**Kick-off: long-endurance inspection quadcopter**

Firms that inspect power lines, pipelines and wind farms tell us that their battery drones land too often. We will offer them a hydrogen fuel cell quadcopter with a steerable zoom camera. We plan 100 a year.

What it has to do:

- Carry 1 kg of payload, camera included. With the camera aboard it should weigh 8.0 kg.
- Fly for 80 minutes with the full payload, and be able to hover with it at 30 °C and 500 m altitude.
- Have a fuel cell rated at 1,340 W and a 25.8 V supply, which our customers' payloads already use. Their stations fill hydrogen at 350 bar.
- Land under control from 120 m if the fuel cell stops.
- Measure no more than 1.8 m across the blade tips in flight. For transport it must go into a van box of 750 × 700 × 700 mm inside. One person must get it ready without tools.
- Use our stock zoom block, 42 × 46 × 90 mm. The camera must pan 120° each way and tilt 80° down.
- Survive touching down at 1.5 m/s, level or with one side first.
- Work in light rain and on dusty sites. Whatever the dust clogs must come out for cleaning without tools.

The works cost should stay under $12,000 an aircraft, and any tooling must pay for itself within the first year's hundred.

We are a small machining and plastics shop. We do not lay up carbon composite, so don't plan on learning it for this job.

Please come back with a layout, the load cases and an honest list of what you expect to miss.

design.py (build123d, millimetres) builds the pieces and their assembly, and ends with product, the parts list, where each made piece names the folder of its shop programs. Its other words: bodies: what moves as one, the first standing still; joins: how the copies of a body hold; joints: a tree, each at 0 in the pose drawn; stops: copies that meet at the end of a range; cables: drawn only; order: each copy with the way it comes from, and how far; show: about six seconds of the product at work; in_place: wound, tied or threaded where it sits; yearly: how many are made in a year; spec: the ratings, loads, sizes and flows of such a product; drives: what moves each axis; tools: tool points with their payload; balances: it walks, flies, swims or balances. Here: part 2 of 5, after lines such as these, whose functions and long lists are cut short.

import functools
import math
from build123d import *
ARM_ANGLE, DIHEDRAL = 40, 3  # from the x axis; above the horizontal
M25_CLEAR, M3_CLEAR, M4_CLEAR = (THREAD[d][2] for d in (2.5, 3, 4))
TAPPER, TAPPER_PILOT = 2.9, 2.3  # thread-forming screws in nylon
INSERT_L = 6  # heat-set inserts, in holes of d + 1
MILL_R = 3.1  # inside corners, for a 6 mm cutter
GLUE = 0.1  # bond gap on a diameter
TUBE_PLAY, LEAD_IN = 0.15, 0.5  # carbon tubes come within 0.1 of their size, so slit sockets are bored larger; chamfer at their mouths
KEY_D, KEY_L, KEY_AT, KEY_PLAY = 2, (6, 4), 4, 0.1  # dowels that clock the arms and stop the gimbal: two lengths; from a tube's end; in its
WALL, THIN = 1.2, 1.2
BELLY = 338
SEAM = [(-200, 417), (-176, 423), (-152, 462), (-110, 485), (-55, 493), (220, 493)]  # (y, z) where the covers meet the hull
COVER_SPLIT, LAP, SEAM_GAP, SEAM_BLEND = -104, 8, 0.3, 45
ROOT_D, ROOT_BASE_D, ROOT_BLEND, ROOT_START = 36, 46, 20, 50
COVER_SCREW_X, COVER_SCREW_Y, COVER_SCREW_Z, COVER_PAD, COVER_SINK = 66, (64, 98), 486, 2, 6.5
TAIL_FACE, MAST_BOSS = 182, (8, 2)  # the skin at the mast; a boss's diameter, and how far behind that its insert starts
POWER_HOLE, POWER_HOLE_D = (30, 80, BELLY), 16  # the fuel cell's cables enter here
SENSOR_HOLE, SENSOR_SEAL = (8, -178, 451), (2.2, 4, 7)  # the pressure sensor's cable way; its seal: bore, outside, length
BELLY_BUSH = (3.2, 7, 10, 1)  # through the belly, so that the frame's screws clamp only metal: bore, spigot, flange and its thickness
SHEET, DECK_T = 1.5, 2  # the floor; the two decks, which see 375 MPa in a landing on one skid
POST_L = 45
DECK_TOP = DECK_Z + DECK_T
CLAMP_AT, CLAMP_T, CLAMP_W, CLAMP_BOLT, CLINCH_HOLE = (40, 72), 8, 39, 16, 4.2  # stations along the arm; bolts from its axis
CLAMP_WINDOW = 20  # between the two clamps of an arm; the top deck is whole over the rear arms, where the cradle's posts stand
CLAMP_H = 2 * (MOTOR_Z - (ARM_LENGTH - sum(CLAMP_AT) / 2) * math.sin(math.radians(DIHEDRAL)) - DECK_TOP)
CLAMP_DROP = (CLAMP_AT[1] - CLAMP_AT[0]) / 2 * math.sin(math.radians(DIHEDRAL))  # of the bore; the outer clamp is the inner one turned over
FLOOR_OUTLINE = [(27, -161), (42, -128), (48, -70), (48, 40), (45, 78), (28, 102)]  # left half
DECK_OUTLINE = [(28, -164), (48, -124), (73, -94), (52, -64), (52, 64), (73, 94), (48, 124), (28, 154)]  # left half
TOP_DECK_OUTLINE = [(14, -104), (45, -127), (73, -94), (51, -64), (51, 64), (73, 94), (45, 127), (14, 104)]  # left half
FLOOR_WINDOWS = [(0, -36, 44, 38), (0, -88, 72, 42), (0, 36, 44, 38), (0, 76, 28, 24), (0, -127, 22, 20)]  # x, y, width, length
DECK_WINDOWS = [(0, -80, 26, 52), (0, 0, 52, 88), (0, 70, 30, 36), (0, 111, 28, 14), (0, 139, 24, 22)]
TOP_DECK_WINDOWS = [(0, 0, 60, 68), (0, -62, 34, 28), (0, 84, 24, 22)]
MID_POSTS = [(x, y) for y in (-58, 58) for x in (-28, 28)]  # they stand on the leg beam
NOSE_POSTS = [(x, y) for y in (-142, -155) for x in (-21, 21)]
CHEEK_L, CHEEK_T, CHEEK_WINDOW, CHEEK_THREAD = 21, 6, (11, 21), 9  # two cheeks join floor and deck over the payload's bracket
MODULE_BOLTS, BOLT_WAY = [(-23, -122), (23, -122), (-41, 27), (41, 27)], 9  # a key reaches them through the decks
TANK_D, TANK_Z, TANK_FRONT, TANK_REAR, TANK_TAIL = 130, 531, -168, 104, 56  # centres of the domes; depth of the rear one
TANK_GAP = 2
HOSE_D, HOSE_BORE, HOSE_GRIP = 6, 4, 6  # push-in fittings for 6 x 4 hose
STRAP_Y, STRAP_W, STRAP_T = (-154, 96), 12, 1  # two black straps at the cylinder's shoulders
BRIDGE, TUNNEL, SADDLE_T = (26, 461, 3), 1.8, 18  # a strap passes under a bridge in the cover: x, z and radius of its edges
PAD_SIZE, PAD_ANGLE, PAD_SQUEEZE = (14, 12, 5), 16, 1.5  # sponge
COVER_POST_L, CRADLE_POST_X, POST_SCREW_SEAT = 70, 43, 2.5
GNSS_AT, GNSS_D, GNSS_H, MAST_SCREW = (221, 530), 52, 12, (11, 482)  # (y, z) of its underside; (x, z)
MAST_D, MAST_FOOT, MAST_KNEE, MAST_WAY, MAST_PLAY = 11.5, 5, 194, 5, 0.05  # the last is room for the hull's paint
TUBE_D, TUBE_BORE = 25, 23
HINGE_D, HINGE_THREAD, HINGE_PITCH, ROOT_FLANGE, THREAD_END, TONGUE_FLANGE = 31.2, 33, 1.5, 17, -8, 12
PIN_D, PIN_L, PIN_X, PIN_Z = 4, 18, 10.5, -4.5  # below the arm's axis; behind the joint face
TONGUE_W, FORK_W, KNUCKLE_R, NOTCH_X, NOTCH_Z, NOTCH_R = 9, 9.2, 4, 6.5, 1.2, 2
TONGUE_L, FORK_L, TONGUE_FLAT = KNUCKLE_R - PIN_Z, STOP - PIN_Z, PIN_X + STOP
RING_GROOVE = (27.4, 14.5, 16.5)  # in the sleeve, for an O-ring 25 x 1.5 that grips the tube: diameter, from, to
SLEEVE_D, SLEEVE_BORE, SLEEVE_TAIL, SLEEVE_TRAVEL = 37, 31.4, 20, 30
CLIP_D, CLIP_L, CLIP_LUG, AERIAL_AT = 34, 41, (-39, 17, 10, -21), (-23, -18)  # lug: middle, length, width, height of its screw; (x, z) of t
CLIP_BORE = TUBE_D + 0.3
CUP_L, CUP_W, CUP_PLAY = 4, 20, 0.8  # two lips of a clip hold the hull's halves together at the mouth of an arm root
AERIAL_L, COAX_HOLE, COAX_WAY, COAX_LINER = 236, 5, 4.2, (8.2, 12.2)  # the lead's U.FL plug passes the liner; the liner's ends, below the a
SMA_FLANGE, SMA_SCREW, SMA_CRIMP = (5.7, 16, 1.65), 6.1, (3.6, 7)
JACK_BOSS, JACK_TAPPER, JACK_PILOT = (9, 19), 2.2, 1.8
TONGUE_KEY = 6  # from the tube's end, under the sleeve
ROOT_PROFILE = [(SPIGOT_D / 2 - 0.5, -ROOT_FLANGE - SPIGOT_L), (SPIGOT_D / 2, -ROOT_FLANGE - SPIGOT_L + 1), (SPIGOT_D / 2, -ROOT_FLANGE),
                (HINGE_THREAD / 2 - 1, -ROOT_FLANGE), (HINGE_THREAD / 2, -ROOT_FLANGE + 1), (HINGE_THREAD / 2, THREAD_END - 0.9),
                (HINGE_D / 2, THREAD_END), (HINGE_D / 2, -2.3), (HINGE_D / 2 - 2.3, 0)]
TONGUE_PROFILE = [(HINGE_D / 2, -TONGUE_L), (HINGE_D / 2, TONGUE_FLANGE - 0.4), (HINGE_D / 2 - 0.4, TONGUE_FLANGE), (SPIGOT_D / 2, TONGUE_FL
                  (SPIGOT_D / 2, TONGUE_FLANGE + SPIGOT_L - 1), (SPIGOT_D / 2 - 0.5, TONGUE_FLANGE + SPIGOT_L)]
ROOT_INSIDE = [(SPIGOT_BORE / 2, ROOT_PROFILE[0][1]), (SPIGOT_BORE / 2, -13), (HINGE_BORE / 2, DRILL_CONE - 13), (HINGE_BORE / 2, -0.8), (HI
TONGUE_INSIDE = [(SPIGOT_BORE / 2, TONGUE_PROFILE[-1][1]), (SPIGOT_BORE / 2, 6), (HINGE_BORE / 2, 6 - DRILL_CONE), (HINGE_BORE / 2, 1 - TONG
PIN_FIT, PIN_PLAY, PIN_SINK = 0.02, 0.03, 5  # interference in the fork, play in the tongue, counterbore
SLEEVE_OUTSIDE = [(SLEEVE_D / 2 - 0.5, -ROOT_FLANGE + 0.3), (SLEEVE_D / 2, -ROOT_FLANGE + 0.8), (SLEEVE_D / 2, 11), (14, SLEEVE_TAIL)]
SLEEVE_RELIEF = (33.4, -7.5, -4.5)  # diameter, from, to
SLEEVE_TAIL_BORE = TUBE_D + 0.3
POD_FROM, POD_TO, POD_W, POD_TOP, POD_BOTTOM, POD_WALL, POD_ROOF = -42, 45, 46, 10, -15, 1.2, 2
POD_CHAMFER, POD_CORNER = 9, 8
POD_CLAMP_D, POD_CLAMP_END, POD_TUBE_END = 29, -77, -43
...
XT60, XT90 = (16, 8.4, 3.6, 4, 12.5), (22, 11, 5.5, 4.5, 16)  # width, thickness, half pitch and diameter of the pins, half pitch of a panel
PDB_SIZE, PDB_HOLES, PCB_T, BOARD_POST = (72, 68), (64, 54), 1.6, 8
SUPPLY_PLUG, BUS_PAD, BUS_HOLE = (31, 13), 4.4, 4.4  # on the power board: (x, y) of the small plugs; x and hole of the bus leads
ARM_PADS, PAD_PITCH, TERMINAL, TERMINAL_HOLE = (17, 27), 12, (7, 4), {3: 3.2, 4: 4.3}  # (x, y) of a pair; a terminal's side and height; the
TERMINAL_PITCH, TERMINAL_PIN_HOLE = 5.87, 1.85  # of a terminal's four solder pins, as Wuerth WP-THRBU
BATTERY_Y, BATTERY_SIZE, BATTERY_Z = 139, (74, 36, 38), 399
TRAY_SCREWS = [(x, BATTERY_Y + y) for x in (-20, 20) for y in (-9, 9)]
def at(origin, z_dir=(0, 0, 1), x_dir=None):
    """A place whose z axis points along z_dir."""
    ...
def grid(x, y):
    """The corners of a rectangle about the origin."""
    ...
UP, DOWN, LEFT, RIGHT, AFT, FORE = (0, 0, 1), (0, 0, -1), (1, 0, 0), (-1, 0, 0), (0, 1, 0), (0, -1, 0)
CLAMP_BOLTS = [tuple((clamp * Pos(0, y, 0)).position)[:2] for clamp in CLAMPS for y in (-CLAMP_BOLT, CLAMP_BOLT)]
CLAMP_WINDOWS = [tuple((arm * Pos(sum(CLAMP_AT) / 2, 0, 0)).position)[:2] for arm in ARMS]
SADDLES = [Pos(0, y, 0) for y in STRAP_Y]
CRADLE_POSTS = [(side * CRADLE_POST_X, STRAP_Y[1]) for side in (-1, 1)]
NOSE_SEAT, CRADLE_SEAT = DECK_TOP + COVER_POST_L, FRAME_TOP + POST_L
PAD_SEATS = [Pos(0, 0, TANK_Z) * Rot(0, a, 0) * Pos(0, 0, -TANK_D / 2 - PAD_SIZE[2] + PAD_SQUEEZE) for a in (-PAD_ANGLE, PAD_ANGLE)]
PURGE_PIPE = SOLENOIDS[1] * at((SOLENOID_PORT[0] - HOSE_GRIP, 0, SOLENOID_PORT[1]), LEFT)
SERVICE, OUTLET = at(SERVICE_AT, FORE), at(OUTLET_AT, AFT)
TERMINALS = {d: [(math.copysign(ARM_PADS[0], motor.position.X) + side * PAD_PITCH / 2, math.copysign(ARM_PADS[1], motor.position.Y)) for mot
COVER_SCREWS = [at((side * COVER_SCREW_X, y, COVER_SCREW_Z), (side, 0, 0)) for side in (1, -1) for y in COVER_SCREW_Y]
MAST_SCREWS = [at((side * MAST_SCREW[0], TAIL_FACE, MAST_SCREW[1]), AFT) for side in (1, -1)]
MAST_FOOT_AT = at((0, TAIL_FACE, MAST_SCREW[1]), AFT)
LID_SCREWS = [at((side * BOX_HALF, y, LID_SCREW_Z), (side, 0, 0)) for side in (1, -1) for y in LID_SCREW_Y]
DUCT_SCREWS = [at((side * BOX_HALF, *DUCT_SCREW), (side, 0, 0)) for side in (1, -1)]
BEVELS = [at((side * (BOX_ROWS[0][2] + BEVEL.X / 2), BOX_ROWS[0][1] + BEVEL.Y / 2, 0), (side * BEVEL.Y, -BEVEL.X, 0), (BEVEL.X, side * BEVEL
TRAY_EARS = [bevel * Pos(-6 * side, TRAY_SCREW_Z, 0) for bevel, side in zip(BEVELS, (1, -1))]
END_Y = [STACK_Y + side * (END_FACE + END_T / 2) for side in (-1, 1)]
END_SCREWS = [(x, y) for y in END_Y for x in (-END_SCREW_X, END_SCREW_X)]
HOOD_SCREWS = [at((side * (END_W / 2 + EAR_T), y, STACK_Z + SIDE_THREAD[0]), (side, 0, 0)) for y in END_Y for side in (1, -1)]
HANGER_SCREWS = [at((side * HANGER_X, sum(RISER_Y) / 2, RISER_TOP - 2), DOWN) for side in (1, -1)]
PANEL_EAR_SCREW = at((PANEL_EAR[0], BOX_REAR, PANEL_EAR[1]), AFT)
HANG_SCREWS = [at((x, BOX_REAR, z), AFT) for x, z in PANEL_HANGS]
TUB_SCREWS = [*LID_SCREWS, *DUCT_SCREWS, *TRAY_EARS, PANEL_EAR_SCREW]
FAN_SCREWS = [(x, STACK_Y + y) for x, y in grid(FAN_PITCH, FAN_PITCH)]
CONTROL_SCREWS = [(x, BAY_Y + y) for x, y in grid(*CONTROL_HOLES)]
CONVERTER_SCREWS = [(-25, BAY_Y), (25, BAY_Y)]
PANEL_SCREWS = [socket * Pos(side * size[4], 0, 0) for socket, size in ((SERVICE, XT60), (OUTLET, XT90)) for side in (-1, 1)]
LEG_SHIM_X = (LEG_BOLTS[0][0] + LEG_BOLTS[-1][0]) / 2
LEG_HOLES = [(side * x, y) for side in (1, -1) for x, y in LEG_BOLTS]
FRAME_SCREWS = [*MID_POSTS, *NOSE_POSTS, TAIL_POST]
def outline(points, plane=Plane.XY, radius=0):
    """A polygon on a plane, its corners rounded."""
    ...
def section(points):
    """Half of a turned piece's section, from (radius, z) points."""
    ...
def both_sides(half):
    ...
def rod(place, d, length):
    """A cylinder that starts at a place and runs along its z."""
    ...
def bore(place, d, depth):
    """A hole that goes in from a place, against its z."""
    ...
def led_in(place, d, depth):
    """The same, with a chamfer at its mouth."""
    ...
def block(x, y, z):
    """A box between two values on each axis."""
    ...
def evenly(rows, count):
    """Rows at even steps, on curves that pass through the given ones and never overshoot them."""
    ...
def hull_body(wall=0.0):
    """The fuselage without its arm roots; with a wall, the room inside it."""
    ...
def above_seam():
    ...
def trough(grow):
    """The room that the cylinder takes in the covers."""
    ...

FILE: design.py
def strap_outline(grow):
    """Round the cylinder and under the bridge of a saddle."""
    x, z, edge = BRIDGE
    big, small = TANK_D / 2 + grow, edge + grow
    lean = math.atan2(x, TANK_Z - z) + math.acos((big - small) / math.hypot(x, TANK_Z - z))

    def on(centre, r, angle, side):
        return side * (centre[0] + r * math.sin(angle)), centre[1] - r * math.cos(angle)

    with BuildSketch(Plane.XZ) as loop:
        with BuildLine():
            ThreePointArc(on((0, TANK_Z), big, lean, 1), (0, TANK_Z + big), on((0, TANK_Z), big, lean, -1))
            Line((-x, z - small), (x, z - small))
            for side in (1, -1):
                corner = ThreePointArc(*(on((x, z), small, angle, side) for angle in (0, lean / 2, lean)))
                Line(corner @ 1, on((0, TANK_Z), big, lean, side))
        make_face()
    return loop.sketch


def strap_loop(thick, width):
    with BuildPart() as loop:
        extrude(strap_outline(thick), width / 2, both=True)
        extrude(strap_outline(0), width / 2, both=True, mode=Mode.SUBTRACT)
    return loop.part


def saddle_blocks():
    """What lies under the trough at the straps; the rear one reaches out to its posts."""
    reach = [(BRIDGE[0], BRIDGE[1] - BRIDGE[2] - 2), (CRADLE_POST_X - 4, CRADLE_SEAT), (CRADLE_POST_X + 5, CRADLE_SEAT), (CRADLE_POST_X + 5, 490)]
    with BuildPart() as blocks:
        for saddle in SADDLES:
            extrude(saddle * strap_outline(TUNNEL + THIN), SADDLE_T / 2, both=True)
        extrude(SADDLES[1] * outline(both_sides(reach), Plane.XZ), SADDLE_T / 2, both=True)
        add(hull_body(THIN / 2), mode=Mode.INTERSECT)
    return blocks.part


@functools.cache
def cover_shell():
    """The trough has no opening into the hull: rain runs out at its front."""
    w, l, t = PAD_SIZE
    with BuildPart() as shell:
        add(hull_body())
        add(above_seam().moved(Pos(0, -SEAM_GAP / 2, SEAM_GAP)), mode=Mode.INTERSECT)
        add(hull_body(THIN), mode=Mode.SUBTRACT)
        add(trough(THIN) & hull_body(THIN / 2))
        add(saddle_blocks())
        for side in (1, -1):
            x = COVER_SCREW_X - COVER_PAD
            add([block(sorted((side * (x - 17), side * x)), (y - 5, y + 5), (COVER_SCREW_Z - 5, SEAM[-1][1] + 2)) for y in COVER_SCREW_Y])
        add([rod(Pos(x, y, NOSE_SEAT), 10, 14) for x, y in NOSE_POSTS[:2]])
        add(trough(0), mode=Mode.SUBTRACT)
        for saddle in SADDLES:
            add(strap_loop(TUNNEL, STRAP_W + 1).moved(saddle), mode=Mode.SUBTRACT)
            add([block((-w / 2 - 0.3, w / 2 + 0.3), (-l / 2 - 0.3, l / 2 + 0.3), (0, t)).moved(saddle * seat) for seat in PAD_SEATS], mode=Mode.SUBTRACT)
        for seat in (*(Pos(x, y, NOSE_SEAT) for x, y in NOSE_POSTS[:2]), *(Pos(x, y, CRADLE_SEAT) for x, y in CRADLE_POSTS)):
            add([bore(seat, 7, 5), rod(seat, M3_CLEAR, 4), rod(seat * Pos(0, 0, POST_SCREW_SEAT), 6.5, 22)], mode=Mode.SUBTRACT)
    return shell.part


def make_nose_cover():
    with BuildPart() as cover:
        add(cover_shell())
        add(block((-99, 99), (COVER_SPLIT, 220), (400, 520)), mode=Mode.SUBTRACT)
        add(rod(at(SENSOR_HOLE, AFT), 2 * SENSOR_SEAL[1], SENSOR_SEAL[2]))
        add(rod(at(SENSOR_HOLE, AFT) * Pos(0, 0, -5), SENSOR_SEAL[1], SENSOR_SEAL[2] + 10), mode=Mode.SUBTRACT)
    return cover.part


def make_cradle_cover():
    r = TANK_D / 2 + TANK_GAP + THIN
    axis = at((0, COVER_SPLIT, TANK_Z), AFT)
    with BuildPart() as lip:  # the lap under the nose cover
        add([bore(axis, 2 * (r + SEAM_GAP + THIN), LAP), rod(axis, 2 * (r + SEAM_GAP + THIN), 3)])
        add([bore(axis, 2 * (r + SEAM_GAP), LAP), rod(axis, 2 * r - THIN, 3)], mode=Mode.SUBTRACT)
        add(block((-36, 36), (-220, 220), (400, TANK_Z)), mode=Mode.INTERSECT)
    with BuildPart() as cover:
        add(cover_shell())
        add(block((-99, 99), (-220, COVER_SPLIT), (400, 520)), mode=Mode.SUBTRACT)
        add(lip.part)
        add([bore(screw * Pos(0, 0, -COVER_PAD), 4, 8) for screw in COVER_SCREWS], mode=Mode.SUBTRACT)
    return cover.part


def plate_with_windows(half, windows, holes):
    with BuildSketch() as flat:
        add(outline(both_sides(half), radius=5))
        for x, y, w, l in windows:
            with Locations((x, y)):
                RectangleRounded(w, l, 5, mode=Mode.SUBTRACT)
        for d, spots in holes:
            with Locations(*spots):
                Circle(d / 2, mode=Mode.SUBTRACT)
    return flat.sketch


def make_floor_plate():
    holes = [(M3_CLEAR, FRAME_SCREWS), (BUFFER_HOLE, MODULE_BOLTS), (M4_CLEAR, LEG_HOLES), (POWER_HOLE_D + 4, [POWER_HOLE[:2]])]
    with BuildPart() as plate:
        extrude(plate_with_windows(FLOOR_OUTLINE, FLOOR_WINDOWS, holes), SHEET, UP)
    return plate.part


def make_belly_bush():
    inner, spigot, flange, thick = BELLY_BUSH
    with BuildPart() as bush:
        revolve(section([(inner / 2, -thick), (flange / 2, -thick), (flange / 2, 0), (spigot / 2, 0), (spigot / 2, WALL), (inner / 2, WALL)]), Axis.Z)
    return bush.part


CHEEK_THREADS = [at((side * (NOSE_POSTS[0][1] - NOSE_POSTS[2][1]) / 2, end * POST_L / 2, CHEEK_T / 2), (0, end, 0)) for side in (1, -1) for end in (1, -1)]


def make_nose_cheek():
    with BuildPart() as cheek:
        with BuildSketch():
            RectangleRounded(CHEEK_L, POST_L, 1)
            RectangleRounded(*CHEEK_WINDOW, 4, mode=Mode.SUBTRACT)
        extrude(amount=CHEEK_T)
        add([bore(place, 3, CHEEK_THREAD) for place in CHEEK_THREADS], mode=Mode.SUBTRACT)
    return cheek.part


def make_deck():
    holes = [(M3_CLEAR, [*FRAME_SCREWS, *TRAY_SCREWS, *grid(*PDB_HOLES)]), (CLINCH_HOLE, CLAMP_BOLTS), (BOLT_WAY, MODULE_BOLTS), (CLAMP_WINDOW, CLAMP_WINDOWS)]
    with BuildPart() as deck:
        extrude(plate_with_windows(DECK_OUTLINE, DECK_WINDOWS, holes), DECK_T, UP)
    return deck.part


def make_top_deck():
    holes = [(M3_CLEAR, [*CLAMP_BOLTS, *CRADLE_POSTS]), (BOLT_WAY, MODULE_BOLTS[2:]), (CLAMP_WINDOW, CLAMP_WINDOWS[:2])]
    with BuildPart() as deck:
        extrude(plate_with_windows(TOP_DECK_OUTLINE, TOP_DECK_WINDOWS, holes), DECK_T, UP)
    return deck.part


def make_arm_clamp():
    """Slit on one side, where its bolt draws it shut. The inner one has a dowel, on which the stub's notch stops."""
    axis = Pos(0, 0, -CLAMP_DROP) * Rot(0, -DIHEDRAL, 0)
    with BuildPart() as clamp:
        with BuildSketch(Plane.YZ):
            RectangleRounded(CLAMP_W, CLAMP_H, 1)
        extrude(amount=CLAMP_T / 2, both=True)
        add(rod(axis * at((-CLAMP_T, 0, 0), LEFT), TUBE_D, 2 * CLAMP_T), mode=Mode.SUBTRACT)
        add(block((-CLAMP_T, CLAMP_T), (0, CLAMP_W), (-SLIT / 2, SLIT / 2)), mode=Mode.SUBTRACT)
        with Locations((0, -CLAMP_BOLT, CLAMP_H / 2), (0, CLAMP_BOLT, CLAMP_H / 2)):
            Hole(M3_CLEAR / 2)
        add(rod(Pos(), KEY_D - PIN_FIT, CLAMP_H), mode=Mode.SUBTRACT)
    return clamp.part


# ================================================================ cylinder cradle
def make_saddle_pad():
    with BuildPart() as pad:
        with BuildSketch():
            RectangleRounded(*PAD_SIZE[:2], 2)
        extrude(amount=PAD_SIZE[2])
    return pad.part


def make_gnss_mast():
    """Its foot is shaped to the tail."""
    y, z = GNSS_AT
    foot = MAST_FOOT_AT * Pos(0, 0, -MAST_FOOT)
    lean = Vector(0, y - MAST_KNEE, z - 3 - MAST_SCREW[1])
    stem = at((0, MAST_KNEE, MAST_SCREW[1]), tuple(lean))
    with BuildPart() as mast:
        with BuildSketch(Plane(foot)):
            SlotCenterToCenter(2 * MAST_SCREW[0], 12)
        extrude(amount=2 * MAST_FOOT)
        add([rod(MAST_FOOT_AT * Pos(0, 0, 2), MAST_D + 0.4, MAST_KNEE - TAIL_FACE + 4), rod(stem, MAST_D, lean.length + 2), bore(Pos(0, y, z), 26, 5)])
        add(hull_body(-MAST_PLAY), mode=Mode.SUBTRACT)
        add([rod(Pos(0, y, z), 40, 10), rod(foot, MAST_WAY, MAST_KNEE - TAIL_FACE + MAST_FOOT + 2), rod(stem, MAST_WAY + 0.4, lean.length + 8)], mode=Mode.SUBTRACT)
        add([rod(screw * Pos(0, 0, -MAST_FOOT), M3_CLEAR, 2 * MAST_FOOT) for screw in MAST_SCREWS], mode=Mode.SUBTRACT)
    return mast.part


def make_battery_tray():
    w, l, _ = BATTERY_SIZE
    with BuildPart() as tray:
        add(block((-w / 2 - 2, w / 2 + 2), (BATTERY_Y - l / 2 - 2, BATTERY_Y + l / 2 + 2), (BATTERY_Z - 2, BATTERY_Z + 8)))
        chamfer(tray.edges().filter_by(Axis.Z), 1)
        add(block((-w / 2 - 0.4, w / 2 + 0.4), (BATTERY_Y - l / 2 - 0.4, BATTERY_Y + l / 2 + 0.4), (BATTERY_Z, BATTERY_Z + 8)), mode=Mode.SUBTRACT)
        add([rod(Pos(x, y, DECK_TOP), 7, BATTERY_Z - 2 - DECK_TOP) for x, y in TRAY_SCREWS])
        add([rod(Pos(x, y, DECK_TOP), TAPPER_PILOT, 9) for x, y in TRAY_SCREWS], mode=Mode.SUBTRACT)
    return tray.part


def board(size, holes):
    with BuildPart() as pcb:
        with BuildSketch():
            Rectangle(*size)
            with Locations(*grid(*holes)):
                Circle(1.6, mode=Mode.SUBTRACT)
        extrude(amount=PCB_T)
    return pcb.part


def make_power_board():
    with BuildPart() as pcb:
        add(board(PDB_SIZE, PDB_HOLES))
        with Locations((-BUS_PAD, 0), (BUS_PAD, 0)):
            Hole(BUS_HOLE / 2)
        for d, spots in TERMINALS.items():
            with Locations(*spots):
                Hole(TERMINAL_HOLE[d] / 2)
                with GridLocations(TERMINAL_PITCH, TERMINAL_PITCH, 2, 2):
                    Hole(TERMINAL_PIN_HOLE / 2)
    return pcb.part


def make_stack_board():
    return board(CONTROL_SIZE, CONTROL_HOLES)


# ================================================================ arms
# The pieces of a fold have z along the arm, the joint face at z = 0 and the pin on the +x side, which is the underside.
PIN_AXIS = at((PIN_X, 0, PIN_Z), AFT)


def make_hinge_root():
    with BuildPart() as root:
        revolve(section([*ROOT_PROFILE, *reversed(ROOT_INSIDE)]), Axis.Z)
        add(block((0, HINGE_THREAD), (-FORK_W / 2, FORK_W / 2), (-FORK_L, 0)), mode=Mode.SUBTRACT)
        add([rod(PIN_AXIS * Pos(0, 0, -20), PIN_D - PIN_FIT, 40), rod(PIN_AXIS * Pos(0, 0, PIN_L / 2), PIN_SINK, 10)], mode=Mode.SUBTRACT)
        add(rod(at((0, 0, AERIAL_AT[0]), LEFT), COAX_HOLE, TUBE_D), mode=Mode.SUBTRACT)
    return root.part


def make_hinge_tongue():
    with BuildPart() as tongue:
        revolve(section([*TONGUE_PROFILE, *TONGUE_INSIDE]), Axis.Z)
        add(block((-20, 0), (-20, 20), (-TONGUE_L, 0)), mode=Mode.SUBTRACT)
        add([block((0, 20), y, (-TONGUE_L, 0)) for y in ((TONGUE_W / 2, 20), (-20, -TONGUE_W / 2))], mode=Mode.SUBTRACT)
        with BuildSketch():  # notches that clear the fork
            with Locations(*((NOTCH_X + 10, side * (TONGUE_W / 2 + 10)) for side in (1, -1))):
                RectangleRounded(20, 20, NOTCH_R)
        extrude(amount=NOTCH_Z, mode=Mode.SUBTRACT)
        with BuildSketch(Plane.XZ):  # the flat and the knuckle
            with Locations((TONGUE_FLAT, -TONGUE_L)):
                RectangleRounded(40, 70, KNUCKLE_R, align=(Align.MAX, Align.MIN))
        extrude(amount=HINGE_D, both=True, mode=Mode.INTERSECT)
        add(rod(PIN_AXIS * Pos(0, 0, -TONGUE_W / 2), PIN_D + PIN_PLAY, TONGUE_W), mode=Mode.SUBTRACT)
        add(rod(at((0, 0, TONGUE_FLANGE + TONGUE_KEY), RIGHT), KEY_D + GLUE, TUBE_D), mode=Mode.SUBTRACT)
    return tongue.part


def make_lock_sleeve():
    relief, low, high = SLEEVE_RELIEF
    mouth = SLEEVE_OUTSIDE[0][1]
    with BuildPart() as sleeve:  # M33 x 1.5 in its mouth; its shoulder draws the tongue's flange onto the root
        revolve(section([*SLEEVE_OUTSIDE, (SLEEVE_TAIL_BORE / 2, SLEEVE_TAIL), (SLEEVE_TAIL_BORE / 2, TONGUE_FLANGE), (SLEEVE_BORE / 2, TONGUE_FLANGE), (SLEEVE_BORE / 2, high),
                         (relief / 2, high), (relief / 2, low), (HINGE_THREAD / 2, low), (HINGE_THREAD / 2, mouth)]), Axis.Z)
        add(rod(Pos(0, 0, RING_GROOVE[1]), RING_GROOVE[0], RING_GROOVE[2] - RING_GROOVE[1]), mode=Mode.SUBTRACT)
    return sleeve.part

def make_aerial_clip():
    middle, length, width, screw = CLIP_LUG
    start = -ROOT_FLANGE - CLIP_L
    boss, mouth = at((AERIAL_AT[0], 0, AERIAL_AT[1]), DOWN), at((start, 0, 0), LEFT)
    with BuildPart() as clip:
        add(rod(mouth, CLIP_D, CLIP_L))
        chamfer(clip.edges().filter_by(GeomType.CIRCLE), 0.6)
        with BuildSketch(Plane.XZ):
            with Locations((middle, screw + 3)):
                RectangleRounded(length, 14, 2)
        extrude(amount=width / 2, both=True)
        with BuildSketch(Plane(boss)):
            RectangleRounded(*JACK_BOSS, 3)
        extrude(amount=-7)
        add(rod(mouth * Pos(0, 0, -CUP_L), ROOT_D + CUP_PLAY + 2 * THIN, CUP_L + 2))
        add(bore(mouth * Pos(0, 0, SEAM_GAP), ROOT_D + CUP_PLAY, CUP_L + 1), mode=Mode.SUBTRACT)
        add([block((start - CUP_L, start + SEAM_GAP), sorted((side * CUP_W / 2, side * ROOT_D)), (-ROOT_D, ROOT_D)) for side in (1, -1)], mode=Mode.SUBTRACT)
        add([*led_in(mouth * Pos(0, 0, CLIP_L), CLIP_BORE, CLIP_L), block((start - CUP_L, middle + length / 2), (-SLIT / 2, SLIT / 2), (-30, 0))], mode=Mode.SUBTRACT)
        add([rod(at((middle, -width, screw), AFT), M3_CLEAR, 2 * width), bore(boss, COAX_WAY + 0.2, 9)], mode=Mode.SUBTRACT)
        add([bore(boss * Pos(0, y), JACK_PILOT, 9) for y in (-SMA_SCREW, SMA_SCREW)], mode=Mode.SUBTRACT)
    return clip.part


def pod_plan(inset=0):
    x0, x1, y, c = POD_FROM + inset, POD_TO - inset, POD_W / 2 - inset, POD_CHAMFER - 0.6 * inset
    with BuildSketch() as shape:
        add(outline([(x0, -y + 4), (x0 + 4, -y), (x1 - c, -y), (x1, -y + c), (x1, y - c), (x1 - c, y), (x0 + 4, y), (x0, y - 4)]))
        fillet([v for v in shape.vertices() if v.X > x0 + 1], POD_CORNER / 2)
    return shape.sketch


def pod_pocket():
    with BuildSketch() as pocket:
        add(pod_plan(POD_WALL))
        for x, y in POD_SCREWS:  # screw bosses, tied to the wall
            with Locations((x, y + math.copysign(5, y))):
                SlotCenterToCenter(10, 6, rotation=90, mode=Mode.SUBTRACT)
        offset(amount=-MILL_R)
        offset(amount=MILL_R)
    return pocket.sketch


def pod_clamp_section():
    with BuildSketch() as shape:
        Circle(POD_CLAMP_D / 2)
        Rectangle(POD_LUG[1], -POD_LUG[2], align=(Align.CENTER, Align.MAX))
        fillet([v for v in shape.vertices() if POD_LUG[2] + 1 < v.Y < -1], MILL_R)
    return shape.sketch


def make_motor_pod():
    with BuildPart() as pod:
        extrude(Plane.XY.offset(POD_BOTTOM) * pod_plan(), POD_TOP - POD_BOTTOM, UP)
        add(rod(at((POD_CLAMP_END, 0, 0), LEFT), POD_CLAMP_D, POD_FROM - POD_CLAMP_END))
        extrude(Plane.YZ.offset(POD_CLAMP_END) * pod_clamp_section(), POD_LUG[0], LEFT)
        extrude(Plane.XY.offset(POD_BOTTOM) * pod_pocket(), POD_TOP - POD_ROOF - POD_BOTTOM, UP, mode=Mode.SUBTRACT)
        add(led_in(at((POD_CLAMP_END, 0, 0), RIGHT), TUBE_D + TUBE_PLAY, POD_TUBE_END - POD_CLAMP_END), mode=Mode.SUBTRACT)
        add(rod(at((POD_TUBE_END, 0, POD_CABLE_Z), LEFT), POD_CABLE_D, 6), mode=Mode.SUBTRACT)
        with BuildSketch(Plane.XZ):  # the slit, as its saw leaves it
            with Locations(SLIT_SAW[1:]):
                Circle(SLIT_SAW[0] / 2)
        extrude(amount=SLIT / 2, both=True, mode=Mode.SUBTRACT)
        for x in POD_PINCH:
            add([rod(at((x, 0, POD_PINCH_Z), AFT), 3, 8), rod(at((x, 0, POD_PINCH_Z), FORE), M3_CLEAR, 8)], mode=Mode.SUBTRACT)
        add([rod(Pos(x, y, POD_BOTTOM), 2.5, POD_SCREW_DEPTH) for x, y in POD_SCREWS], mode=Mode.SUBTRACT)
        add(rod(Pos(POD_TUBE_END - KEY_AT, 0), KEY_D - PIN_FIT, POD_CLAMP_D), mode=Mode.SUBTRACT)
        for d, spots in POD_ROOF_HOLES:
            add([bore(Pos(x, y, POD_TOP), d, POD_ROOF) for x, y in spots], mode=Mode.SUBTRACT)
    return pod.part


def make_pod_cover():
    with BuildPart() as cover:
        extrude(pod_plan(0.2), POD_COVER_T, UP)
        with Locations(*((x, y, POD_COVER_T) for x, y in POD_SCREWS)):
            Hole(M25_CLEAR / 2)
    return cover.part


# ================================================================ lift motors and propellers
def make_motor_base():
    (hub, seat), (inner, outer), (ledge, step) = BASE_HUB, BASE_WELL, BASE_LEDGE
    recess = [(hub, BASE_RIM), (hub, seat), (inner, seat), (inner, BASE_FLOOR), (outer, BASE_FLOOR), (outer, step), (ledge, step), (ledge, BASE_RIM)]
    with BuildPart() as base:
        revolve(section([*BASE_OUTSIDE, *reversed(BASE_INSIDE)]), Axis.Z)
        revolve(section(recess), Axis.Z, mode=Mode.SUBTRACT)
        with Locations((0, 0, seat)):
            with PolarLocations(BASE_VENT[0], BASE_VENT[2]):
                Hole(BASE_VENT[1] / 2, seat - POD_TOP)
            with PolarLocations(MOTOR_BOLT_CIRCLE / 2, 4, 45):
                Hole(3 / 2, seat - POD_TOP)
    return base.part


def make_bearing_spacer():
    length = UPPER_BEARING_Z - POD_TOP - BEARING_696[2]
    with BuildPart() as spacer:
        revolve(section([(SPACER[0] / 2, 0), (SPACER[1] / 2, 0), (SPACER[1] / 2, length), (SPACER[0] / 2, length)]), Axis.Z)
    return spacer.part


def circlip_groove(top, d, width):
    return section([(d / 2, top - width), (d, top - width), (d, top), (d / 2, top)])


def make_motor_shaft():
    with BuildPart() as shaft:
        revolve(section([(0, SHAFT_END), *SHAFT_PROFILE, (0, SHAFT_TIP)]), Axis.Z)
        revolve(circlip_groove(POD_TOP - SHIM[1], *CLIP_GROOVE), Axis.Z, mode=Mode.SUBTRACT)
    return shaft.part


def make_motor_bell():
    with BuildPart() as bell:
        revolve(section([*BELL_OUTSIDE, (SHAFT_D / 2, BELL_TOP), (SHAFT_D / 2, BELL_CEILING), *reversed(BELL_INSIDE)]), Axis.Z)
        with Locations((-HUB_SCREW, 0, BELL_TOP), (HUB_SCREW, 0, BELL_TOP)):
            Hole(3 / 2)
    return bell.part


def make_hub_plate():
    with BuildPart() as hub:
        with BuildSketch():
            SlotOverall(HUB_L, HUB_W)
        extrude(amount=HUB_T)
        with BuildSketch():
            SlotOverall(*HUB_BOSS)
        extrude(amount=HUB_CAP_Z - BELL_TOP)
        for d, spots in ((PILOT_D, [0]), (M3_CLEAR, [-HUB_SCREW, HUB_SCREW]), (3, [-PIVOT, PIVOT])):
            with Locations(*((x, 0) for x in spots)):
                Hole(d / 2)
        add(rod(Pos(), *HEAD_RECESS), mode=Mode.SUBTRACT)
    return hub.part


def make_hub_cap():
    with BuildPart() as cap:
        with BuildSketch():
            SlotOverall(HUB_L, HUB_W)
            for d, spots in ((PILOT_D + 0.3, [0]), (M3_CLEAR, [-HUB_SCREW, HUB_SCREW]), (PIVOT_BORE, [-PIVOT, PIVOT])):
                with Locations(*((x, 0) for x in spots)):
                    Circle(d / 2, mode=Mode.SUBTRACT)
        extrude(amount=HUB_CAP_T)
    return cap.part


def make_blade_sleeve():
    """Clamped between the hub's plate and cap, so that a swinging blade can't turn its screw."""
    with BuildPart() as sleeve:
        revolve(section([(PIVOT_BORE / 2, 0), (PIVOT_D / 2, 0), (PIVOT_D / 2, PIVOT_L), (PIVOT_BORE / 2, PIVOT_L)]), Axis.Z)
    return sleeve.part


def blade_face(row, hand, side):
    """The upper (1) or lower (-1) curve of one blade section, from the leading to the trailing edge."""
    x, lead, trail, angle, thick = row
    slope, chord = math.tan(math.radians(angle)), lead - trail
    camber = CAMBER * chord * math.tanh(angle / 9) * (thick / 4) ** 2
    points = [Vector(x, -hand * (lead - chord * f), (lead - chord * f) * slope + side * thick * t + 4 * camber * f * (1 - f)) for f, t in AEROFOIL]
    return Edge.make_spline(points, parameters=[math.acos(1 - 2 * f) for f, _ in AEROFOIL])


def blade_root():
    with BuildPart() as root:
        with BuildSketch():
            with Locations((1.5, 0)):
                SlotCenterToCenter(3, BLADE_EYE)
        extrude(amount=BLADE_ROOT / 2, both=True)
    return root.part


def blade(hand):
    with BuildPart() as part:
        add(Solid.make_loft([Wire([blade_face(row, hand, side) for side in (1, -1)]) for row in evenly(BLADE_ROWS, BLADE_SECTIONS)]))
        add(blade_root())
        Hole((PIVOT_D + PIVOT_PLAY) / 2)
    return part.part


def make_blade_cw():
    return blade(1)


def make_blade_ccw():
    return blade(-1)


# ================================================================ landing gear
def leg_socket_profile():
    """In the x-z plane, about the top of the strut."""
    down, out = Vector(math.sin(math.radians(SPLAY)), -math.cos(math.radians(SPLAY))), Vector(math.cos(math.radians(SPLAY)), math.sin(math.radians(SPLAY)))
    top, inner = BELLY - STRUT_TOP_Z, LEG_BOLTS[0][0] - 6 - STRUT_TOP_X
    barrel = [tuple(down * d + out * (o * LEG_BARREL / 2))[:2] for d, o in ((16, -1), (LEG_DEPTH, -1), (LEG_DEPTH, 1), (-2, 1))]
    corners = [(inner, top), (inner, top - LEG_FOOT_T), (LEG_BOLTS[-1][0] + 9 - STRUT_TOP_X, top - LEG_FOOT_T), *barrel]
    with BuildSketch() as shape:
        add(outline(corners))
        fillet([shape.vertices().sort_by_distance(corner)[0] for corner in corners[2:4]], 10)
    return shape.sketch


def make_leg_socket():
    strut = Rot(0, -SPLAY, 0)
    pin = strut * at((0, 0, -LEG_PIN_AT), AFT)
    with BuildPart() as socket:
        extrude(Plane.XZ * leg_socket_profile(), LEG_FOOT_W / 2, both=True)
        add([block((LEG_FOOT_END - STRUT_TOP_X, 60), sorted((side * LEG_SOCKET_W / 2, side * LEG_FOOT_W)), (-60, 20)) for side in (1, -1)], mode=Mode.SUBTRACT)
        add(led_in(strut * at((0, 0, -LEG_DEPTH), DOWN), STRUT_D + TUBE_PLAY, LEG_DEPTH), mode=Mode.SUBTRACT)
        add(block((-30, 30), (-SLIT / 2, SLIT / 2), (-LEG_DEPTH, -LEG_SLIT_AT)).moved(strut), mode=Mode.SUBTRACT)
        add([rod(pin, M4_CLEAR, LEG_SOCKET_W), bore(pin, 4, LEG_SOCKET_W)], mode=Mode.SUBTRACT)
        add([bore(Pos(x - STRUT_TOP_X, y, BELLY - STRUT_TOP_Z), M4_CLEAR, LEG_FOOT_T) for x, y in LEG_BOLTS], mode=Mode.SUBTRACT)
    return socket.part


def make_leg_beam():
    """Ties the two leg sockets together inside the belly and carries the frame's posts. A landing at 1.5 m/s bends it with 105 N m: 350 MPa."""
    length, width, thick = BEAM_SIZE
    x, y = MID_POSTS[-1]
    with BuildPart() as beam:
        with BuildSketch() as plan:
            RectangleRounded(length, width, 3)
            with Locations((-x, 0), (x, 0)):
                Rectangle(BEAM_ARM, 2 * y)
            fillet([v for v in plan.vertices() if abs(abs(v.Y) - width / 2) < 0.01 and abs(abs(v.X) - x) < BEAM_ARM], 3)
            with Locations(*MID_POSTS):
                Circle(BEAM_BOSS / 2)
                Circle(M3_CLEAR / 2, mode=Mode.SUBTRACT)
            SlotOverall(*BEAM_WINDOW, mode=Mode.SUBTRACT)
            with Locations(*LEG_HOLES):
                Circle(4 / 2, mode=Mode.SUBTRACT)
        extrude(amount=thick)
    return beam.part


def make_leg_shim():
    with BuildPart() as shim:
        with BuildSketch():
            RectangleRounded(*LEG_SHIM, 3)
            with Locations(*((x - LEG_SHIM_X, y) for x, y in LEG_BOLTS)):
                Circle(M4_CLEAR / 2, mode=Mode.SUBTRACT)
        extrude(amount=WALL)
    return shim.part


def make_strut_plug():
    inner, length = STRUT_PLUG
    with BuildPart() as plug:
        revolve(section([*PLUG_PROFILE, (inner / 2, 0), (inner / 2, -length)]), Axis.Z)
        add(rod(at((0, -STRUT_D, -LEG_PIN_AT), AFT), LEG_PIN_HOLE, 2 * STRUT_D), mode=Mode.SUBTRACT)
    return plug.part


def make_skid_tee():
    top = TEE_PROFILE[-1][1]
    with BuildPart() as tee:
        revolve(section([(0, TEE_END), *TEE_PROFILE, (TEE_BORE / 2, top), (TEE_BORE / 2, TEE_SHOULDER), (0, TEE_SHOULDER)]), Axis.Z)
        add(rod(at((0, -TEE_D, 0), AFT), SKID_D + GLUE, 2 * TEE_D), mode=Mode.SUBTRACT)
    return tee.part


def make_skid_cap():
    ring, low, high = CAP_RING
    r = CAP_D / 2
    with BuildPart() as cap:  # its bore is moulded small, and grips the skid
        revolve(section([(SKID_D / 2 - 0.1, 0), (r - 0.3, 0), (r, low - 1), (ring / 2 - 0.1, low + 1), (ring / 2, high - 1), (r + 0.4, high + 1), (r + 0.1, CAP_L - 2), (r - 2, CAP_L),
                         (0, CAP_L), (0, CAP_DEPTH), (SKID_D / 2 - 0.2, CAP_DEPTH)]), Axis.Z)
    return cap.part


# ================================================================ fuel cell module
def tub_plan(row, wall=0):
    z, front, flat, side = row
    half = [(flat - 0.35 * wall, front + wall), (BOX_HALF - wall, side + 0.5 * wall), (BOX_HALF - wall, BOX_REAR - wall)]
    return outline(both_sides(half), Plane.XY.offset(z), 5 - wall)


def tub_body(wall=0):
    rows = [(z + wall * (0 < k < 3) * 0.4, *rest) for k, (z, *rest) in enumerate(BOX_ROWS)]
    y, z = BOX_RAKE
    with BuildPart() as body:
        loft([tub_plan(row, wall) for row in rows], ruled=True)
        floor = [(-150, 100), (BOX_REAR + 1, 100), (BOX_REAR + 1, z + 1.04 * wall), (y, BOX_BOTTOM + wall), (-150, BOX_BOTTOM + wall)]
        extrude(outline(floor, Plane.YZ), BOX_HALF + 1, both=True, mode=Mode.SUBTRACT)
        with BuildSketch(Plane.XY.offset(BOX_BOTTOM + wall)):
            with Locations((0, STACK_Y)):
                RectangleRounded(SUMP - 2 * wall, SUMP - 2 * wall, 5 - wall)
        extrude(amount=z - BOX_BOTTOM)
    return body.part


def honeycomb(plane, middle, bottom, columns, rows):
    with BuildSketch(plane) as cells:
        with Locations(*((middle + HONEY_PITCH * (i - (columns - 1 - j % 2) / 2), bottom + HONEY_PITCH * 0.866 * j) for j in range(rows) for i in range(columns - j % 2))):
            RegularPolygon(HONEY / 2, 6, major_radius=False, rotation=30)
    return cells.sketch


def socket_hole(socket, size):
    return block((-size[0] / 2 - 0.3, size[0] / 2 + 0.3), (-size[1] / 2 - 0.3, size[1] / 2 + 0.3), (-3, 0)).moved(socket)


CORNER_VENTS = [Solid.extrude(cell, Plane(bevel).z_dir * -3) for bevel, side in zip(BEVELS, (1, -1)) for cell in honeycomb(Plane(bevel), 2 * side, HONEY_Z - 18, 3, 4).faces()]


def make_cell_tub():
    slot, bar = GRILLE
    with BuildPart() as tub:
        add(tub_body())
        add([tub_body(THIN), block((-99, 99), (-200, TUB_SPLIT), (BOX_BOTTOM, BOX_TOP))], mode=Mode.SUBTRACT)
        extrude(honeycomb(Plane.YZ, 3, HONEY_Z, 15, HONEY_ROWS), BOX_HALF + 1, both=True, mode=Mode.SUBTRACT)
        add(CORNER_VENTS, mode=Mode.SUBTRACT)
        with BuildSketch(Plane.XY.offset(BOX_BOTTOM)):  # the collar round the fan
            with Locations((0, STACK_Y)):
                RectangleRounded(SUMP, SUMP, 5)
                RectangleRounded(SUMP - 2 * THIN, SUMP - 2 * THIN, 5 - THIN, mode=Mode.SUBTRACT)
        extrude(amount=COLLAR_H)
        with BuildSketch(Plane.XY.offset(BOX_BOTTOM)):  # exhaust grille under the fan, and the converter's intake
            with Locations((0, STACK_Y)):
                with GridLocations(slot + bar, FAN_S / 2, 8, 2):
                    RectangleRounded(slot, FAN_S / 2 - bar, 2)
            with Locations((0, TUB_SPLIT)):
                with GridLocations(slot + bar, 0, INTAKE[0], 1):
                    RectangleRounded(slot, 2 * INTAKE[1], 2)
        extrude(amount=THIN, mode=Mode.SUBTRACT)
        add([block(PANEL_X, (BOX_REAR - THIN, BOX_REAR), (PANEL_Z, BOX_TOP)), rod(PURGE_PIPE, HOSE_D + 0.6, PURGE_L)], mode=Mode.SUBTRACT)
        add([bore(screw * Pos(0, 0, 1), 3.2, 4) for screw in TUB_SCREWS], mode=Mode.SUBTRACT)
    return tub.part


def make_tub_front():
    laps = [block(sorted((side * TUB_LAP_X, side * 99)), (TUB_SPLIT - TUB_LAP, TUB_SPLIT + TUB_LAP), (BOX_BOTTOM, BOX_TOP)) for side in (1, -1)]
    with BuildPart() as front:
        add(tub_body())
        add(block((-99, 99), (TUB_SPLIT - SEAM_GAP, 200), (BOX_BOTTOM, BOX_TOP)), mode=Mode.SUBTRACT)
        add(tub_body(THIN) - laps, mode=Mode.SUBTRACT)
        add([tub_body(THIN + GLUE) & lap for lap in laps])
        add(tub_body(2 * THIN + GLUE), mode=Mode.SUBTRACT)
        add([*CORNER_VENTS, *(bore(screw * Pos(0, 0, 1), 3.2, 4) for screw in LID_SCREWS)], mode=Mode.SUBTRACT)
    return front.part


def hood_body(wall=0):
    front, foot = BOX_ROWS[-1][1] + wall, FILTER_Z
    levels = [(foot, BOX_HALF - 1 - 1.3 * wall, HOOD_REAR[0] - 1.3 * wall), (HOOD_TOP - wall, HOOD_HALF - 0.5 * wall, HOOD_REAR[1] - 0.5 * wall)]
    with BuildPart() as body:
        loft([outline(both_sides([(half, front), (half, rear)]), Plane.XY.offset(z)) for z, half, rear in levels], ruled=True)
        extrude(tub_plan((foot, *BOX_ROWS[-1][1:]), wall), HOOD_TOP - foot, UP, mode=Mode.INTERSECT)
    return body.part


def stack_skirts(way, z):
    """Two rebated walls from the height z, which close the air's way at the top (1) or bottom (-1) corners of the cells. They stop short of the end plates."""
    w, edge, half = CELL_W / 2 + 0.4, STACK_Z + way * (CELL_H / 2 + 0.4), END_FACE - TAKE_UP
    corner = [(w - THIN, z), (w - THIN, edge), (w, edge), (w, edge - way * 2), (w + 0.4, edge - way * 3), (w + THIN, edge - way * 3), (w + THIN, z)]
    return [Solid.extrude(outline([(side * x, h) for x, h in corner], Plane.XZ.offset(half - STACK_Y)).face(), (0, 2 * half, 0)) for side in (1, -1)]


def end_screw_holes(z, d, height):
    """Round over the front end plate, long over the rear one."""
    with BuildPart() as holes:
        with BuildSketch(Plane.XY.offset(z)):
            with Locations(*END_SCREWS[:2]):
                Circle(d / 2)
            with Locations(*END_SCREWS[2:]):
                SlotCenterToCenter(2 * TAKE_UP, d, rotation=90)
        extrude(amount=height)
    return holes.part


def filter_way(grow=0.3):
    """The room that the filter slides in."""
    return block((FILTER_X[0] - grow, FILTER_X[1] + grow), (FILTER_Y[0] - grow, BOX_REAR), (FILTER_Z, FILTER_Z + FILTER_GRID + FILTER_T + grow))


def hood_girders():
    """Along both sides of the stack, from lid screw to lid screw, with an ear at each end plate. They rise at the front, where the supply valve turns."""
    low, (front, rear), inner = BOX_TOP - GIRDER_H, LID_SCREW_Y, END_W / 2
    web = [(front, BOX_TOP), (front, BOX_TOP - 6), (END_Y[0] - 16, BOX_TOP - 6), (END_Y[0] - EAR_L / 2, low), (END_Y[1] + EAR_L / 2, low), (rear, low + 3), (rear, BOX_TOP)]
    ear = [(inner + 1, low), (inner + EAR_T, low), (inner + EAR_T, BOX_TOP), (inner, BOX_TOP), (inner, low + 2)]
    with BuildPart() as girders:
        for side in (1, -1):
            extrude(outline(web, Plane.YZ.offset(side * (inner + EAR_T))), GIRDER_T, (-side, 0, 0))
            for y in END_Y:
                extrude(outline([(side * x, z) for x, z in ear], Plane.XZ.offset(-y)), EAR_L / 2, both=True)
            add(block(sorted((side * inner, side * (inner + EAR_T))), END_Y, (BOX_TOP - 3, BOX_TOP)))
    return girders.part


def hood_ribs():
    """Across the hood under each pair of bosses. The rear one bridges the filter, and comes down on the girders with a thick knee at each side."""
    (_, front), (x, rear) = MODULE_BOLTS[0], MODULE_BOLTS[-1]
    with BuildPart() as ribs:
        add([block((-BOX_HALF, BOX_HALF), (y - HOOD_RIB / 2, y + HOOD_RIB / 2), (z, HOOD_TOP)) for y, z in ((front, FRONT_RIB_Z), (rear, BOX_TOP))])
        add([block(sorted((side * (x + 17), side * BOX_HALF)), (rear - KNEE_T / 2, rear + KNEE_T / 2), (BOX_TOP, HOOD_TOP)) for side in (1, -1)])
        with BuildSketch(Plane.XZ.offset(-rear)):
            with Locations((0, HOOD_TOP - 13)):
                RectangleRounded(2 * x - 20, 17, 6)
        extrude(amount=HOOD_RIB, both=True, mode=Mode.SUBTRACT)
        add(hood_body(THIN / 2), mode=Mode.INTERSECT)
    return ribs.part


def make_socket_panel():
    (left, right), inner = PANEL_X, BOX_REAR - THIN
    with BuildPart() as panel:
        add(block((left + SEAM_GAP, right - SEAM_GAP), (inner, BOX_REAR), (PANEL_Z + SEAM_GAP, BOX_TOP)))
        add(block((left - PANEL_LAP, right + PANEL_LAP), (BOX_REAR - PANEL_T, inner), (PANEL_Z - PANEL_LAP, BOX_TOP)))
        add([block((PANEL_EAR[0] - 4.5, left), (inner - 9, inner), (PANEL_EAR[1] - 4.5, PANEL_EAR[1] + 4.5)), *(bore(screw, 7, 10) for screw in PANEL_SCREWS[2:])])
        add([socket_hole(OUTLET, XT90), bore(at(LINK_AT, AFT), LINK_WAY_D, PANEL_T), *(bore(screw, 3.2, PANEL_T) for screw in HANG_SCREWS)], mode=Mode.SUBTRACT)
        add([bore(PANEL_EAR_SCREW, TAPPER_PILOT, 11), *(bore(screw, TAPPER_PILOT, 10) for screw in PANEL_SCREWS[2:])], mode=Mode.SUBTRACT)
    return panel.part


def make_cell_hood():
    seat, (left, right), (front, _) = STACK_Z + END_H / 2, FILTER_X, FILTER_Y
    with BuildPart() as guides:
        add(filter_way(0.3 + THIN) & hood_body(THIN / 2))
        add(block((left + FILTER_RIM, right - FILTER_RIM), (front - 5, BOX_REAR), (FILTER_Z + FILTER_T, HOOD_TOP)), mode=Mode.SUBTRACT)
    with BuildPart() as hood:
        extrude(tub_plan(BOX_ROWS[-1]), THIN, UP)
        add(hood_body())
        add(hood_body(THIN), mode=Mode.SUBTRACT)
        add([block((-END_W / 2, END_W / 2), (y - END_T / 4, y + END_T / 4), (seat, BOX_TOP)) for y in END_Y])
        add([*stack_skirts(1, BOX_TOP), hood_girders()])
        add([block((x - 4, x + 4), (BOX_REAR - PANEL_T - 8.5, BOX_REAR - PANEL_T), (z - 4, BOX_TOP)) for x, z in PANEL_HANGS])
        add([bore(Pos(x, y, HOOD_TOP), 10, INSERT_L + 4) for x, y in MODULE_BOLTS])
        add([block(sorted((side * (BOX_HALF - THIN - 9), side * (BOX_HALF - THIN))), (y - 4.5, y + 4.5), (LID_SCREW_Z - 5, BOX_TOP)) for side in (1, -1) for y in LID_SCREW_Y])
        add([*(bore(screw, 7, 10) for screw in PANEL_SCREWS[:2]), bore(Pos(0, FILTER_SCREW_Y, FILTER_Z), 8, INSERT_L + 2)])
        add(guides.part)
        for side in (1, -1):
            add([block(sorted((side * (HOOD_HALF - 2), side * BOX_HALF)), bay, (z, z + LOUVRE_SLOT)) for bay in LOUVRE_BAYS
                 for z in (LOUVRE_Z + LOUVRE_PITCH * k for k in range(LOUVRES))], mode=Mode.SUBTRACT)
        with BuildSketch(Plane.XY.offset(HOOD_TOP)):  # air slots, and windows that clear the leg bolts' heads
            with Locations((0, ROOF_SLOTS[2])):
                with GridLocations(END_PITCH, 0, 5, 1):
                    RectangleRounded(*ROOF_SLOTS[:2], 4)
            with Locations((-LEG_SHIM_X + 0.5, 0), (LEG_SHIM_X - 0.5, 0)):
                RectangleRounded(27, 28, 3)
        extrude(amount=-THIN, mode=Mode.SUBTRACT)
        add(hood_ribs())
        add([filter_way(), block(AIR_FIELD, (STACK_Y - STACK_HALF, STACK_Y + STACK_HALF), (BOX_TOP, FILTER_Z))], mode=Mode.SUBTRACT)
        add([bore(screw, M3_CLEAR, EAR_T) for screw in HOOD_SCREWS[:2]], mode=Mode.SUBTRACT)
        for screw in HOOD_SCREWS[2:]:  # long holes at the rear end plate
            with BuildSketch(Plane(screw)):
                SlotCenterToCenter(2 * TAKE_UP, M3_CLEAR)
            extrude(amount=-EAR_T, mode=Mode.SUBTRACT)
        add([*(bore(Pos(x, y, HOOD_TOP), 5, INSERT_L + 3) for x, y in MODULE_BOLTS), bore(Pos(0, FILTER_SCREW_Y, FILTER_Z), 4, INSERT_L + 2)], mode=Mode.SUBTRACT)
        add([*(bore(screw, TAPPER_PILOT, 11) for screw in (*LID_SCREWS, *HANG_SCREWS)), *(bore(screw, TAPPER_PILOT, 9) for screw in PANEL_SCREWS[:2])], mode=Mode.SUBTRACT)
        add([bore(at(INLET_AT, FORE), 10.3, 3), socket_hole(SERVICE, XT60)], mode=Mode.SUBTRACT)
        with BuildSketch(Plane.XY.offset(BOX_TOP)):  # ways for the hose and the service leads
            with Locations((INLET_AT[0], -106), (SERVICE_AT[0], -106)):
                SlotOverall(24, 11, rotation=90)
        extrude(amount=THIN, mode=Mode.SUBTRACT)
    return hood.part


FOAM_SIZE = (AIR_FIELD[1] - AIR_FIELD[0], STACK_Y + STACK_HALF - FILTER_Y[0] - FILTER_RIM)
FOAM_SEAT = Pos(sum(AIR_FIELD) / 2, FILTER_Y[0] + FILTER_RIM + FOAM_SIZE[1] / 2, FILTER_Z + FILTER_GRID)


def make_filter_frame():
    width, length, thick, grip = FILTER_TAB
    rear, (w, l) = FILTER_Y[1], FOAM_SIZE
    with BuildPart() as frame:
        add(block(FILTER_X, FILTER_Y, (FILTER_Z, FILTER_Z + FILTER_GRID + FILTER_T)))
        chamfer(frame.edges().filter_by(Axis.Z).group_by(Axis.Y)[0], 1.5)
        add(block((FILTER_X[0] + 2, FILTER_X[1] - 2), (rear - 5, rear), (FILTER_Z + thick, BELLY)), mode=Mode.SUBTRACT)
        with BuildSketch(Plane(FOAM_SEAT)):
            Rectangle(w + 0.4, l + 0.4)
        extrude(amount=FILTER_T, mode=Mode.SUBTRACT)
        with BuildSketch(Plane(FOAM_SEAT)):  # nine windows, between bars that carry the foam
            with GridLocations(w / 3, l / 3, 3, 3):
                Rectangle(w / 3 - 2, l / 3 - 2)
        extrude(amount=-FILTER_GRID, mode=Mode.SUBTRACT)
        add([block((-width / 2, width / 2), (rear, rear + length), (FILTER_Z, FILTER_Z + thick)),
             block((-width / 2, width / 2), (rear + length - thick, rear + length), (FILTER_Z, FILTER_Z + grip))])
        add(rod(Pos(0, FILTER_SCREW_Y, FILTER_Z), M3_CLEAR, thick), mode=Mode.SUBTRACT)
    return frame.part

def riser(wall, z):
    """The way of the converter's air between two heights; with a wall, its outside."""
    return block((-RISER_W / 2 - wall, RISER_W / 2 + wall), (RISER_Y[0] - wall, RISER_Y[1] + wall), z)


def hanger(z):
    """The flanges at which tray and duct meet."""
    return block((-HANGER_X - 4, HANGER_X + 4), (RISER_Y[0] - THIN, RISER_Y[1] + THIN), z)


def make_fan_duct():
    top, bottom = STACK_Z - END_H / 2, FAN_Z + FAN_T
    centre = Pos(0, STACK_Y)

    def frame(z, w, l):
        return outline([(x, STACK_Y + y) for x, y in both_sides([(w / 2, -l / 2), (w / 2, l / 2)])], Plane.XY.offset(z))

    with BuildPart() as duct:
        loft([frame(bottom, FAN_S + 2, FAN_S + 2), frame(top - 2, CELL_W, 2 * STACK_HALF)], ruled=True)
        extrude(frame(top - 2, CELL_W + 0.8 + 2 * THIN, 2 * (END_FACE + END_T)), 2, UP)
        add([end_screw_holes(top - 2, 9.5, 2), riser(THIN, (RISER_TOP, top - 2)), hanger((RISER_TOP, top - 4))])
        loft([frame(bottom + THIN, FAN_S + 1, FAN_S + 1), frame(top, CELL_W - 2, 2 * STACK_HALF)], ruled=True, mode=Mode.SUBTRACT)
        add(stack_skirts(-1, top))
        add([*(rod(Pos(x, y, bottom), 8, 9) for x, y in FAN_SCREWS), *(bore(screw * Pos(0, 0, -2), 7, 9) for screw in HANGER_SCREWS)])
        for side in (1, -1):  # stays to the tub's sides
            stay = [(CELL_W / 2 - 3, top - 2), (END_W / 2, top - 2), (BOX_HALF - THIN, DUCT_SCREW[1] + 4), (BOX_HALF - THIN, DUCT_SCREW[1] - 4), (BOX_HALF - 13, DUCT_SCREW[1] - 4)]
            extrude(outline([(side * x, z) for x, z in stay], Plane.XZ.offset(-DUCT_SCREW[0])), 3.5, both=True)
            y = STACK_Y + side * STACK_HALF
            add(block((TAB_AT[0] - TAB_W / 2 - 1, TAB_AT[0] + TAB_W / 2 + 1), (y - TAKE_UP - 1, y + TAKE_UP + 1), (bottom, top)), mode=Mode.SUBTRACT)
        add(rod(at(PROBE_AT, LEFT) * Pos(0, 0, 4), 8, 12))
        add([rod(at(PROBE_AT, LEFT), PROBE_SIZE[0] + 3 * GLUE, PROBE_SIZE[1]), riser(0, (RISER_TOP, top)), *(bore(screw, TAPPER_PILOT, 10.2) for screw in HANGER_SCREWS)], mode=Mode.SUBTRACT)
        add([rod(centre * Pos(0, 0, bottom), FAN_BORE, 3), *(rod(Pos(x, y, bottom), 4, 7.8) for x, y in FAN_SCREWS)], mode=Mode.SUBTRACT)
        add([end_screw_holes(top - 2, M3_CLEAR, 2), *(bore(screw, TAPPER_PILOT, 11) for screw in DUCT_SCREWS)], mode=Mode.SUBTRACT)
    return duct.part


def make_board_tray():
    """The converter slides in from the front, under a lid that closes its fins into channels."""
    (w, l, h), (_, front, flat, _) = CONVERTER_SIZE, BOX_ROWS[0]
    floor, lid, fins = TRAY_Z - 2, TRAY_Z + h + 0.2, TRAY_Z + h - FIN_DEPTH
    nose, back, half = front + THIN + 0.5, BAY_Y + l / 2 + 0.3, RISER_W / 2 + THIN
    with BuildPart() as tray:
        extrude(outline(both_sides([(flat - 3, front + 3), (flat + 14, front + 14), (flat - 1, RISER_Y[0] - THIN)]), Plane.XY.offset(floor), 3), 2, UP)
        add(block((-w / 2, w / 2), (front, BAY_Y - l / 2), (floor, TRAY_Z)), mode=Mode.SUBTRACT)
        add([rod(Pos(x, y, floor), 7, CONTROL_Z - floor) for x, y in CONTROL_SCREWS])
        add([block((-4.5, 4.5), (floor - TRAY_SCREW_Z, 4.5), (-THIN - 10, -THIN)).moved(ear) for ear in TRAY_EARS])
        add([block(sorted((side * (w / 2 + 0.3), side * (w / 2 + 4))), (nose, BAY_Y - CONTROL_HOLES[1] / 2), (floor, lid)) for side in (1, -1)])
        add([block((-w / 2 - 4, w / 2 + 4), (nose, RISER_Y[0] - THIN), (lid, lid + THIN)), block((-half, half), (back, RISER_Y[0] - THIN), (floor, lid))])
        add([riser(THIN, (fins - THIN, RISER_TOP)), hanger((RISER_TOP - 2, RISER_TOP))])
        add([riser(0, (fins, RISER_TOP)), block((-RISER_W / 2, RISER_W / 2), (back, RISER_Y[0]), (fins, lid))], mode=Mode.SUBTRACT)
        add([*(bore(ear, TAPPER_PILOT, 11) for ear in TRAY_EARS), *(bore(Pos(x, y, CONTROL_Z), TAPPER_PILOT, 10) for x, y in CONTROL_SCREWS)], mode=Mode.SUBTRACT)
        add([*(bore(Pos(x, y, TRAY_Z), M3_CLEAR, 2) for x, y in CONVERTER_SCREWS), *(bore(screw, 3.2, 2) for screw in HANGER_SCREWS)], mode=Mode.SUBTRACT)
        with BuildSketch(Plane.XY.offset(TRAY_Z)):
            with Locations((0, BAY_Y)):
                RectangleRounded(36, 28, 4)
        extrude(amount=-2, mode=Mode.SUBTRACT)
    return tray.part


# The stack's plates lie in their own x-y plane, with y upward and z along the stack.
PORTS = [(PORT_X, PORT_Z), (PORT_X, -PORT_Z)]
DOWELS = [(-DOWEL_X, 0), (DOWEL_X, 0)]
EDGE_THREADS = [at((x, side * END_H / 2, END_T / 2), (0, side, 0)) for side in (1, -1) for x in (-END_SCREW_X, END_SCREW_X)]
SIDE_THREADS = [at((side * END_W / 2, y, END_T / 2), (side, 0, 0)) for side in (1, -1) for y in (-SIDE_THREAD[0], SIDE_THREAD[0])]


def end_pockets():
    """The corners of each pocket. The ribs between them run from tie rod to tie rod; the gas port's corner stays solid."""
    half, top, (flare, length) = (END_PITCH - END_RIB) / 2, END_H / 2 - END_RIB, END_FLARE
    near, far, land = 3 * END_PITCH + END_RIB / 2, END_W / 2 - END_RIB, DOWEL_D / 2 + END_RIB
    bay = both_sides([(half - flare, -top), (half, length - top), (half, top - length), (half - flare, top)])
    corner = [(near, land), (far, land), (far, CORNER_POCKET), (near, CORNER_POCKET)]
    return [*([(x + (k - 2.5) * END_PITCH, y) for x, y in bay] for k in range(6)), *([(i * x, j * y) for x, y in corner] for i, j in ((1, -1), (-1, -1), (-1, 1)))]


def make_end_plate():
    with BuildPart() as plate:
        with BuildSketch():
            RectangleRounded(END_W, END_H, 3)
        extrude(amount=END_T)
        for corners in end_pockets():
            extrude(outline(corners, Plane.XY.offset(END_SKIN), MILL_R), END_T, UP, mode=Mode.SUBTRACT)
        for d, spots in ((M3_CLEAR, TIE_RODS), (DOWEL_D + GLUE, DOWELS), (5, PORTS[:1])):  # an M5 gas port
            with Locations(*((x, y, END_T) for x, y in spots)):
                Hole(d / 2)
        add([*(bore(place, 3, END_SCREW_DEPTH) for place in EDGE_THREADS), *(bore(place, 3, SIDE_THREAD[1]) for place in SIDE_THREADS)], mode=Mode.SUBTRACT)
    return plate.part
